**Hand-over after the visit: 100 mL volumetric flask with stopper**

The customer supplies water-testing and teaching laboratories. Their chemists dissolve a sample in the flask, fill to the mark, close it and turn it over up to 20 times to mix. They want 20,000 a year at about €9 each to the distributor, stopper included.

**Accuracy.** Class A to ASTM E288: 100 ±0.08 mL at 20 °C. The standard also limits the bore at the mark to 12.3 mm, puts the mark at least 10 mm above the bulb and 40 mm below the rim, and wants the empty, open flask to stand on a 15° slope.

**Must fit**
- The labs hold spare stoppers and sockets in ASTM E675 size 13: 13.4 mm at the mouth, taper 1:10 on diameter, 14 mm long. Ours must interchange.
- Funnel stems and pipettes up to 10 mm must go in and let air out.
- Rack cells are 70 mm square. Shelves clear 210 mm with the stopper in.
- Empty mass with stopper: 65 g at most, for their balances.

**Use**
- 5 to 60 °C; water, ethanol and bleach. The vessel alone also goes through a 121 °C autoclave.
- It must pour out completely by a 150° tilt.
- After a normal 30 N push the stopper must not leak. It should hold with at least 5 N and come out with 20 N or less.
- People also push with 100 N, and lever the stopper sideways with 20 N.
- Stoppers are washed at 60 °C and rinsed cold. No wash water may stay inside.
- A stopper laid on a bench with a 5° slope must not roll away.
- The labs sort sizes by colour, and 100 mL is blue. The blue must show on the stopper, but nothing coloured may touch the sample.

**Our side.** We are a general labware maker with a toolroom, plastics moulding and welding, metal turning, a print room, hot and cold glass shops and packing. We buy in tube, rod, resins, rubber goods, castings and fittings.

---

## What 0.08 mL asks of the neck

The tolerance has to be readable by eye. A 12 mm bore has an area of π × 12²/4 = 113 mm², so ±0.08 mL is ±0.7 mm of level. The standard stops me at 12.3 mm. A narrower neck reads more finely, but a 10 mm pipette has to pass with air around it. At 12 mm it has 1 mm a side.

The size 13 socket is also 12.0 mm at its lower end, so the neck and the joint agree. I use drawn tube, because its bore is even where the level is read.

The tube is 17 mm outside with a 2.5 mm wall, and so is the bulb's throat under the seam. This is for a stopper levered with 20 N while the bulb is held. At the neck's foot that gives 20 N × 119.5 mm/363 mm³ = 6.6 MPa, against the usual 7 MPa for lasting load. A 15 mm tube would be 9 g lighter but would take about 12 MPa, and a snapped neck cuts hands.

## Main choices

| Choice | Option | Worked at the brief's limits | Result |
|---|---|---|---|
| Vessel material | Clear plastic (PMP) | Grows about 0.035 mL per °C at 100 mL; 2.3 °C uses the tolerance | Out |
| | Soda-lime glass | Expands about 9 ppm/°C, so nearly three times the thermal stress of borosilicate | Out, because of the autoclave |
| | Borosilicate 3.3 | About 0.001 mL per °C | Chosen |
| Bulb | Sphere, about 60 mm outside | Wall near the neck lies 78° off the axis, so it drains only beyond 168° | Out |
| | Cone, 70 mm at the bench | Drains early, but leaves no clearance in the rack, and its tight heel blows thin | Out |
| | Pear, 62 mm | Shoulder at 35° to the axis, drains beyond 125° | Chosen |
| Stopper | Ground glass | A second grinding on every set | Out on price |
| | One solid plastic moulding | 2% shrinkage on 12.7 mm is 0.25 mm, and a thick section shrinks unevenly | Out: the seal needs 0.05 mm |
| | One hollow moulding | Must stay open at one end, where liquid collects | Out |
| | Two thin mouldings, joined | Closed hollow; two colours | Chosen |

## A bulb that stands, drains and stays light

The bulb is 62 mm across and its shoulder runs into the neck 63.5 mm above the bench. The base is domed 3 mm inward and stands on a ring about 36 mm across, so an uneven middle can't make it rock.

For tipping I take about 38 g of bulb at 24 mm, 19 g of neck at 99 mm and 6 g of socket at 149 mm. The centre of gravity is then near 59 mm, and the flask tips at atan(18.1/59) ≈ 17°.

The bulb's wall is 1.5 mm. At 2 mm it would gain 10,800 mm² × 0.5 mm × 2.23 g/cm³ ≈ 12 g, and even at 1.5 mm the flask just misses the 65 g limit.

## A mark that can't be in a fixed place

Blown walls vary. Over about 10,800 mm² of inside surface, 0.1 mm of wall is 1.1 mL, or nearly 10 mm of neck. A ring at a fixed height would miss Class A on most flasks, so each ring goes where weighed water stands. Nominally that is 80 mm above the bench.

The standard's limits allow it between 73.5 and 120 mm, which is 46.5 × 0.113 = 5.3 mL of bulb variation. Bulbs are therefore sorted to 93.7 to 98.9 mL before their necks go on. Using the shelf's spare 23.5 mm for a longer neck would add only 2.7 mL to that band and would put glass high up, so the vessel stays at 160 mm.

The ring is a line of brown stain 0.5 mm wide, printed and fired in. It can't wash off, and it leaves no notch: a cut groove would roughly double the stress in the neck.

## Socket and bulge

The socket is ground to size 13 with a 2 mm wall. Below it the neck swells to about 19 mm outside and 15.5 mm inside. This bulge leaves room below the ground length for the end of the grinding cone. It also breaks up the flow during mixing. A 20.5 mm bead stiffens the rim.

With a friction of 0.2 and a half-taper of 0.05, a 100 N push makes 100/0.25 = 400 N of radial force. That is 400/2π = 64 N of hoop tension, or about 2.3 MPa over 2 × 14 mm of glass.

## A seal without grease

The plug is a hollow HDPE cone with a wall of 1.0 mm, rising to about 1.3 mm at the collar. Halfway along, a band 0.5 mm wide stands 0.025 mm proud. It touches first, and 0.5 mm more travel squeezes it 0.05 mm on diameter before the whole cone lands and steadies the stopper.

A 30 N push gives 30/0.25 = 120 N of radial force, and the pull to free it is 120 × (0.2 − 0.05) = 18 N. The collar sits 3 mm above the rim, so the wedge is the only stop. A plug 0.14 mm small sinks 1.4 mm deeper and still clears.

## Closing the hollow

Cooling from 60 to 20 °C drops the pressure in the stopper by about 12%. Its hollow of about 2.6 mL would draw in 0.3 mL through any leak. A snap fit would leave such a path, so the blue grip's foot is welded ultrasonically into the white collar all round. Its rim is moulded 0.15 mm a side larger than the collar's bore and melts in over 1.5 mm of depth. The weld has π × 19.1 × 1.5 = 90 mm², so a 60 N pull puts 0.7 MPa on it.

The blue stays in and above the collar, away from the sample. Ten ribs, 0.3 mm proud, hold a resting collar on slopes up to about 12°.

## Materials and processes at 20,000 a year

| Piece | Material | Process | What it asks of the shape |
|---|---|---|---|
| Flask | Borosilicate glass 3.3 | Bulb blown in a mould; neck tooled from drawn tube, fused on, annealed; socket ground; ring printed in stain and fired | Round form, soft corners, seam below the lowest ring, run-out under the socket |
| Plug | HDPE, white | Injection moulding, gated in the tip, parted at the collar's top | No undercut; no seam on the cone; thin walls |
| Grip | HDPE, blue | Injection moulding, gated in the tab's top, parted at the foot's top | Cored tab, drafted ribs, clean weld rim |

We buy raw glass, tube, resin and stain. There are no bought components.

## Order of assembly

1. Blow and sort the bulb, tool the neck, fuse them at 65 mm and anneal.
2. Grind and wash the socket.
3. Weigh in 99.72 g of water at 20 °C, mark the meniscus, empty and dry. Print the ring at the mark, fire it in without softening the glass, and cool slowly.
4. Stand the plug in a nest that backs its collar, drop in the grip at any angle, and weld until the foot is flush.
5. Push the stopper in, leak-test samples and pack.

## Check against the brief

| Target | Verdict |
|---|---|
| 100 ±0.08 mL | To be tested on each flask as the ring is set, and again on samples after firing |
| Bore at mark, 12.3 mm at most | Met as drawn: 12.0 mm. The tube must be ordered and gauged to stay within the limit |
| Mark position | Met by sorting: 73.5 to 120 mm |
| 15° slope | Met as drawn: about 17°. To be tested with the lighter bulb that the 65 g limit needs: 10 g less glass there raises the centre of gravity to about 65 mm, which leaves atan(18.1/65) ≈ 15.6°, and less with the lightest bulbs |
| Size 13 joint | Diameters and taper met as drawn; the rounded lower corner takes 0.2 mm of the socket's 14 mm. Gauge after grinding and moulding |
| 10 mm stems | Met: narrowest place 12.0 mm |
| 70 mm cell, 210 mm shelf | Met: 62 and 186.5 mm |
| 65 g | Missed: about 65.3 g nominal. With the smallest bulbs, 4.5 mL less room in the same mould is 10 g more glass, so about 75 g. The bulb must be blown thinner in a smaller mould and also sorted by weight; its wall has to be worked out together with the 15° slope |
| Drained by 150° | Met: 135°, set by the 45° upper wall of the bulge |
| 5 to 60 °C; water, ethanol, bleach | Met by the glass; the HDPE stopper's creep at 60 °C is to be tested, and so is its stress cracking in ethanol and bleach while wedged |
| 121 °C, vessel alone | Met by the glass; the HDPE stopper must stay out |
| No leak; holds 5 N, frees at 20 N | To be tested: 18 N at 20 °C, about 8 N after cooling to 5 °C, before creep. Missed if closed at 60 °C and cooled to 20 °C: the plug shrinks 0.076 mm, more than its squeeze, and must be pressed in again. Closed cold and then warmed, it grips harder: 15 °C adds 0.029 mm, so 18 × 0.079/0.05 = 28 N, and 20 N is missed; the pull is to be tested. The seal must be made springy enough to follow the plug's 0.105 mm of change between 5 and 60 °C, on a plug that still fits size 13 and stops a 100 N push; its force and creep have to be worked out and tested |
| 100 N push | Socket met; the bulb's base on the bench is to be tested. Collar floor near 11 MPa, to be tested; HDPE yields at about 12 MPa at 60 °C |
| 20 N sideways | Stopper estimated at 10 MPa, to be tested. Not yet shown in the glass, if the bulb is held: 6.6 MPa at the neck's foot, against the usual 7 MPa for lasting load, is for the nominal section. 7 MPa needs 20 × 119.5/7 = 341 mm³, so the tolerances of the tube and of the bulb's blown throat must be set to keep both within 6% of the drawn 363 mm³. The fused joint is to be tested |
| No trapped water | To be tested by a hot-to-cold dip |
| No rolling at 5° | To be tested: the ribs hold a stopper at rest up to about 12°, but one laid just past a rib gathers some speed before the next |
| Blue shown, clear of the sample | Met |
| €9 | Not costed; the moulded stopper, the drawn-tube neck and sorting instead of precision bulbs serve it |

Three weak spots stay open:
- The 6.6 MPa at the neck's foot is close to 7 MPa, so fused necks must be tested well past 20 N, and a stuck stopper must be worked loose with the neck held at the socket.
- After a 100 N push the stopper needs about 60 N to free it. The customer must be asked whether that will do; if not, the new seal must bring it down too.
- The smallest bulbs put the ring near 120 mm, which leaves about 3 mL of air for mixing instead of 7 mL or more. Whether 20 turns still mix there is to be tried with dye; if they don't, the bulbs must be sorted more narrowly.

The model that follows still has the stiff seal and the 1.5 mm bulb. Open points:
- Neck: no release before fused necks pass their test, as a snapped one can injure.
- Seal: no release before it holds and frees warm and cold.
- Bulb: no release before it makes up for the neck's weight.

design.py (build123d, millimetres) builds the pieces and their assembly, and ends with product, the parts list, where each made piece names the folder of its shop programs. Its other words: bodies: what moves as one, the first standing still; joins: how the copies of a body hold; joints: a tree, each at 0 in the pose drawn; holds_by: the pair that keeps a setting, or hand, or load; stops: copies that meet at the end of a range; order: each copy with the way it comes from, and how far; show: about six seconds of the product at work; comes_out: pulls right out; carries: the load of its use; yearly: how many are made in a year; spec: the ratings, loads, sizes and flows of such a product.

FILE: design.py
import math

from build123d import *


def tan(degrees):
    return math.tan(math.radians(degrees))


# Ground joint of socket and plug: ASTM E675 stopper size 13
JOINT_D, JOINT_L, TAPER = 13.4, 14, 1 / 10
SEAT = 0.5  # travel from first contact until the cone lands, which squeezes its sealing band by 0.05

# Flask: ASTM E288 class A
CAPACITY, TOLERANCE = 100_000, 80  # mm3 of water at 20 C, with the bottom of its meniscus at the ring mark
MENISCUS = 130  # mm3 of it that stand above that level in the 12 mm bore
HEIGHT = 160
WALL = 1.5
BASE_D, BASE_R = 38, 5
DOME_H, DOME_ANGLE, DOME_R, STAND_W = 3, 15, 38, 2  # hollow of the base and its standing ring
HEEL_ANGLE, HEEL_R = 20, 16
BULB_D, BELLY_R, SHOULDER_ANGLE = 62, 36, 35
NECK_D, BORE, NECK_Z, THROAT_R = 17, 12, 61, 8  # at NECK_Z the shoulder would meet a neck as thin as the bulb
THROAT_Z = 63.5  # above this the neck is straight, inside and outside
SEAM_Z = 65  # where the neck's drawn tube is fused to the bulb
BULGE_D, BULGE_Z, BULGE_R, BULGE_RUN = 19.4, 143, 5, 8
SOCKET_WALL, WAIST_R = 2, 2
BEAD_D, BEAD_H, BEAD_R, LIP_R = 20.5, 3.8, 1.7, 1
MARK_W, MARK_H = 0.5, 0.02  # ring mark: its stain lies in the glass, and is drawn this much proud to show
BORE_AREA = math.pi * BORE**2 / 4
MOUTH_Z = HEIGHT - LIP_R
WAIST_Z = MOUTH_Z - JOINT_L

# Plug: z = 0 lies in the mouth of the socket
PLUG_L = 14.6
PLUG_WALL, FLOOR, LEAD_IN, FLOOR_R = 1, 1.5, 0.7, 1
BAND_Z, BAND_W = -8, 0.5  # lower edge and width of the sealing band
COLLAR_D, COLLAR_Z, COLLAR_H, DRAFT = 22, 4, 5, 1
COLLAR_RIBS, COLLAR_RIB_R, COLLAR_RIB_H = 10, 0.5, 0.3
COLLAR_TOP = COLLAR_Z + COLLAR_H
DISH_DEPTH = COLLAR_H - FLOOR

# Grip: z = 0 is the top of its foot, flush with the collar
FOOT_D = 19.1
GRIP_WALL, FOOT_T = 1.5, 2
TAB_W, TAB_H, TAB_TAPER, TAB_CORNER_R, TAB_TOP_R, TAB_ROOT_R = 13, 18.5, 5.5, 3.6, 1.6, 1
TAB_T = 8  # thickness at the root
RIB_Z, RIB_H, RIB_DRAFT = 13, 0.5, 2.5
RIB_PITCH, RIB_R = (2.5, 3.2), (1, 3)  # at the top, and where they have sunk into the tab's root
LEDGE_W, LEDGE_Z, LEDGE_H = 5.5, 15, 0.2

# Ultrasonic shear joint between the foot's rim and the collar's bore; it closes the stopper's hollow
WELD_H, SHEAR = 1.5, 0.15  # depth of the weld, and the interference a side, drawn as moulded, that melts
PLAY, FLASH_GAP = 0.1, 0.3  # a side, at the top and the end of the skirt, round which the melt collects
ROOT_R = 0.5  # small corners

STOPPER_TURN = 5


def cone_r(z):
    """Radius of the size 13 taper, z above the mouth."""
    return (JOINT_D + z * TAPER) / 2


def section(corners):
    """The face inside corners (r, z, corner radius), in the plane through the axis."""
    with BuildSketch() as sketch:
        with BuildLine():
            FilletPolyline([c[:2] for c in corners], radius=[c[2] for c in corners], close=True)
        make_face()
    return Plane.XZ * sketch.face()


def bulb(inset):
    """Corners from the middle of the base to the foot of the neck, inset from the outside of the glass."""
    dome, heel, shoulder = (inset * tan(angle / 2) for angle in (DOME_ANGLE, HEEL_ANGLE, SHOULDER_ANGLE))
    stand_r = BASE_D / 2 - STAND_W
    heel_z = (BULB_D - BASE_D) / 2 * tan(HEEL_ANGLE)
    belly_z = NECK_Z - ((BULB_D - BORE) / 2 - WALL) / tan(SHOULDER_ANGLE)
    neck_r = NECK_D / 2 - inset / WALL * (NECK_D - BORE) / 2  # the glass thickens from the bulb to the neck
    neck_z = belly_z - shoulder + (BULB_D / 2 - inset - neck_r) / tan(SHOULDER_ANGLE)
    return [
        (0, DOME_H + inset, 0),
        (stand_r - DOME_H / tan(DOME_ANGLE) + dome, DOME_H + inset, DOME_R + inset),
        (stand_r + dome, inset, BASE_R - inset),
        (BASE_D / 2 - heel, inset, BASE_R - inset),
        (BULB_D / 2 - inset, heel_z + inset * tan(45 - HEEL_ANGLE / 2), HEEL_R - inset),
        (BULB_D / 2 - inset, belly_z - shoulder, BELLY_R - inset),
        (neck_r, neck_z, (THROAT_Z - neck_z) / tan(SHOULDER_ANGLE / 2)),
    ]


def neck_outside():
    bead_z = HEIGHT - BEAD_H
    return [
        (NECK_D / 2, BULGE_Z - BULGE_RUN, THROAT_R),
        (BULGE_D / 2, BULGE_Z, BULGE_R),
        (cone_r(-JOINT_L) + SOCKET_WALL, WAIST_Z + WAIST_R / 2, WAIST_R),
        (cone_r(bead_z - MOUTH_Z) + SOCKET_WALL, bead_z, LIP_R / 2),
        (BEAD_D / 2, bead_z + LIP_R / 2, BEAD_R),
        (BEAD_D / 2, HEIGHT, BEAD_R),
    ]


def neck_inside(stock=0):
    """The room in the neck, with stock left on the socket for grinding."""
    return [
        (BORE / 2, BULGE_Z - BULGE_RUN, THROAT_R + WALL),
        (BULGE_D / 2 - WALL, BULGE_Z - WALL / 2, BULGE_R - WALL),
        (cone_r(-JOINT_L - LIP_R / 2) - stock, WAIST_Z - LIP_R / 2, WALL),
        (cone_r(LIP_R) - stock, HEIGHT, LIP_R),
    ]


def mark_z():
    """The level at which the flask holds its capacity."""
    with BuildPart() as liquid:
        revolve(section(bulb(WALL) + [(BORE / 2, SEAM_Z, 0), (0, SEAM_Z, 0)]), Axis.Z)
    return SEAM_Z + (CAPACITY - MENISCUS - liquid.part.volume) / BORE_AREA


def ring_mark():
    """Lower edge, crest and upper edge of the stained line; the upper edge is read."""
    top = mark_z()
    return [(NECK_D / 2, top - MARK_W), (NECK_D / 2 + MARK_H, top - MARK_W / 2), (NECK_D / 2, top)]


def make_flask():
    with BuildPart() as flask:
        # Bulb, neck, bulge, ground size 13 socket and rim bead
        revolve(section(bulb(0) + neck_outside() + (bulb(WALL) + neck_inside())[::-1]), Axis.Z)
        # Ring mark, at the level of the nominal bulb; on each flask it is printed where weighed water stands
        with BuildSketch(Plane.XZ):
            with BuildLine():
                stain = ThreePointArc(*ring_mark())
                Line(stain @ 1, stain @ 0)
            make_face()
        revolve(axis=Axis.Z)
    return flask.part


def make_plug():
    floor, tip, band_top = COLLAR_Z + FLOOR, -PLUG_L, BAND_Z + BAND_W
    fade_z = band_top + SEAT * TAPER / (TAPER - 2 * tan(DRAFT))
    with BuildPart() as plug:
        # Hollow size 13 cone and dished collar
        revolve(section([
            (0, tip, 0),
            (cone_r(tip) - LEAD_IN, tip, 0),
            (cone_r(tip + LEAD_IN), tip + LEAD_IN, 0),
            (cone_r(BAND_Z - BAND_W), BAND_Z - BAND_W, 0),
            (cone_r(BAND_Z + SEAT), BAND_Z, 0),
            (cone_r(band_top + SEAT), band_top, 0),
            (cone_r(fade_z), fade_z, 0),
            (cone_r(COLLAR_Z), COLLAR_Z, FLOOR_R),
            (COLLAR_D / 2 - COLLAR_H * tan(DRAFT), COLLAR_Z, 0.3),
            (COLLAR_D / 2, COLLAR_TOP, 0),
            (FOOT_D / 2, COLLAR_TOP, 0),
            (FOOT_D / 2 - DISH_DEPTH * tan(DRAFT), floor, ROOT_R),
            (cone_r(fade_z) - PLUG_WALL + (floor - fade_z) * tan(DRAFT), floor, FLOOR_R),
            (cone_r(fade_z) - PLUG_WALL, fade_z, 0),
            (cone_r(tip + PLUG_WALL) - PLUG_WALL, tip + PLUG_WALL, 0.8),
            (0, tip + PLUG_WALL, 0),
        ]), Axis.Z)
        # Ribs that stop it rolling
        with BuildSketch(Plane.XY.offset(COLLAR_TOP)):
            with PolarLocations(COLLAR_D / 2 + COLLAR_RIB_H - COLLAR_RIB_R, COLLAR_RIBS, start_angle=90):
                Circle(COLLAR_RIB_R)
        extrude(amount=-COLLAR_H, taper=DRAFT)
    return plug.part


def tab_half_t(z):
    return TAB_T / 2 - z * tan(TAB_TAPER)


def finger_rib(place):
    """Rib -1, 0 or 1 of a face: they fan out downward and sink into the taper, so that they draw."""
    crest = tab_half_t(RIB_Z) + RIB_H
    with BuildPart() as rib:
        for z, pitch, radius in zip((RIB_Z, 0), RIB_PITCH, RIB_R):
            with BuildSketch(Plane.XY.offset(z)):
                with Locations((place * pitch, crest + (RIB_Z - z) * tan(RIB_DRAFT) - radius)):
                    Circle(radius)
        loft()
        fillet(rib.edges().sort_by(Axis.Z)[-1], RIB_H)
    return rib.part


def make_grip():
    foot_r, skirt_r = FOOT_D / 2, FOOT_D / 2 - GRIP_WALL
    ribs = [finger_rib(place) for place in (-1, 0, 1)]
    with BuildPart() as grip:
        # Foot
        revolve(section([
            (0, 0, 0),
            (foot_r + SHEAR, 0, 0),
            (foot_r + SHEAR - WELD_H * tan(DRAFT), -WELD_H, 0),
            (foot_r - PLAY, -WELD_H - PLAY - SHEAR, 0),
            (foot_r - FLASH_GAP, -DISH_DEPTH, ROOT_R),
            (skirt_r, -DISH_DEPTH, 0),
            (skirt_r - PLAY, -FOOT_T, ROOT_R),
            (0, -FOOT_T, 0),
        ]), Axis.Z)
        # Tab
        with BuildSketch():
            RectangleRounded(TAB_W, TAB_T, TAB_CORNER_R)
        extrude(amount=TAB_H, taper=TAB_TAPER)
        fillet(grip.edges().group_by(Axis.Z)[-1], TAB_TOP_R)
        fillet(grip.faces().filter_by(Plane.XY).sort_by(Axis.Z)[-2].inner_wires()[0].edges(), TAB_ROOT_R)
        # Finger ribs and the ledge above them, on both faces
        with PolarLocations(0, 2):
            add(ribs)
        with BuildSketch(Plane.XY.offset(LEDGE_Z)):
            Rectangle(LEDGE_W, 2 * (tab_half_t(LEDGE_Z) + LEDGE_H))
        extrude(amount=-LEDGE_Z / 2, taper=-DRAFT)
        # Core of the tab
        inset = GRIP_WALL - FOOT_T * tan(TAB_TAPER)
        with BuildSketch(Plane.XY.offset(-FOOT_T)):
            RectangleRounded(TAB_W - 2 * inset, TAB_T - 2 * inset, TAB_CORNER_R - inset)
        extrude(amount=FOOT_T + TAB_H - GRIP_WALL, taper=TAB_TAPER, mode=Mode.SUBTRACT)
        core_ends = grip.edges(Select.LAST).group_by(Axis.Z)
        fillet(core_ends[0] + core_ends[-1], ROOT_R)
    return grip.part


GRIP_Z = MOUTH_Z + COLLAR_TOP
LIFT = 20
STOPPER_ACT = {"grip": "Grip-1", "at": [0, 0, GRIP_Z + TAB_H / 2], "hold": "Flask-1", "by": [["Plug-1", "Flask-1"]], "source": "worked"}
PULL_OUT = {"joint": "stopper.slide", "from": 0, "to": LIFT, **STOPPER_ACT, "curve": [[0, 17], [SEAT, 0.03], [LIFT, 0.03]]}
# The whole flask moves in the hand: lift and swirl in mm and N, tilts in degrees and N mm about the gripped place
FLASK_ACT = {"grip": "Flask-1", "at": [0, 0, (NECK_Z + MOUTH_Z) / 2], "by": ["weight"], "source": "worked"}
SWIRL = 94  # once round a level circle of 30

if __name__ == "__main__":
    assembly = Compound(children=[
        Location((0, 0, 0)) * make_flask(),  # Flask-1
        Location((0, 0, MOUTH_Z), (0, 0, STOPPER_TURN)) * make_plug(),  # Plug-1
        Location((0, 0, GRIP_Z), (0, 0, STOPPER_TURN)) * make_grip(),  # Grip-1
    ])

product = {
    "name": "100 mL volumetric flask with stopper",
    "yearly": 20000,
    "pieces": {
        "Flask": {"folder": "flask", "material": "borosilicate glass 3.3", "finish": "clear"},  # the ground socket is frosted, the ring stained brown
        "Plug": {"folder": "plug", "material": "HDPE", "finish": "white plastic"},
        "Grip": {"folder": "grip", "material": "HDPE", "finish": "#2a6ab5 plastic"},  # translucent
    },
    "bodies": {"flask": ["Flask-1"], "stopper": ["Plug-1", "Grip-1"]},
    "joins": [["Grip-1", "Plug-1", "weld"]],  # ultrasonic: the horn bears on the foot round the tab, and the nest backs the collar
    "joints": [{"name": "stopper", "type": "turn-slide", "on": "flask", "moves": "stopper", "at": [0, 0, MOUTH_Z], "axis": [0, 0, 1],
                "range": [0, LIFT], "comes_out": True, "holds_by": ["Plug-1", "Flask-1"]}],  # only while wedged; once free, the hand holds it
    # The wedge is the stop: it lies up to 1.4 higher or lower with the size of the plug
    "stops": [{"joint": "stopper.slide", "at": 0, "between": ["Plug-1", "Flask-1"]}],
    "order": [
        {"put": ["Flask-1"]},
        {"group": "stopper", "steps": [{"put": ["Plug-1"]}, {"put": ["Grip-1"], "from": [0, 0, 1], "travel": 10}]},
        {"put": ["@stopper"], "from": [0, 0, 1], "travel": LIFT},
    ],
    "show": [
        {"move": {"stopper.turn": 90}, "seconds": 1},
        {"move": {"stopper.slide": LIFT}, "seconds": 2},
        {"move": {"stopper.slide": 0}, "seconds": 2},
        {"move": {"stopper.turn": 0}, "seconds": 1},
    ],
    "carries": [{"on": ["Flask-1"], "newtons": 1}],  # 100 mL of water
    "spec": {
        "size": [BULB_D, BULB_D, GRIP_Z + TAB_H],
        "wetted": ["Flask-1", "Plug-1"],
        "meets": ["water", "ethanol", "bleach"],
        "range_c": [5, 60],  # with the stopper; calibrated at 20, and the glass alone bears 121
        "grams": 65.3,  # empty
        "mates": [["Flask-1", "ASTM E675 size 13 socket"], ["Plug-1", "ASTM E675 size 13 stopper"]],
        "loads": [  # a thumb's full push, the pull that then frees the stopper, and levering it
            {"on": "Grip-1", "newtons": 100, "way": [0, 0, -1], "at": [0, 0, GRIP_Z + TAB_H]},
            {"on": "Grip-1", "newtons": 60, "way": [0, 0, 1], "at": [0, 0, GRIP_Z + TAB_H / 2]},
            {"on": "Grip-1", "newtons": 20, "way": [0, 1, 0], "at": [0, 0, GRIP_Z + LEDGE_Z]},
        ],
        "acts": [
            {"act": "lift", "mate": "bench", **FLASK_ACT, "from": 0, "to": 100, "curve": [[0, 0], [1, 0.64], [100, 0.64]]},
            {"act": "twist stopper free", "joint": "stopper.turn", "from": 0, "to": 90, **STOPPER_ACT,
             "curve": [[0, 0], [3, 145], [10, 125], [90, 125]]},
            {"act": "ground joint, pull out", **PULL_OUT},
            {"act": "swirl, two thirds full", "mate": "bench", **FLASK_ACT, "from": 0, "to": SWIRL, "curve": [[0, 1.3], [SWIRL, 1.3]]},
            {"act": "ground joint, push in", "joint": "stopper.slide", "from": LIFT, "to": 0, **STOPPER_ACT,
             "curve": [[LIFT, -0.03], [SEAT, 0], [0, 28]]},
            {"act": "invert to mix", "mate": "bench", **FLASK_ACT, "from": 0, "to": 180,
             "curve": [[0, 0], [30, 56], [60, 98], [90, 106], [120, 92], [150, 54], [180, 0]]},
            {"act": "ground joint, pull out after mixing", **PULL_OUT},
            {"act": "pour", "mate": "beaker", **FLASK_ACT, "from": 0, "to": 135,
             "curve": [[0, 0], [30, 57], [60, 99], [80, 107], [90, 70], [100, 47], [120, 27], [135, 22]]},
        ],
    },
}
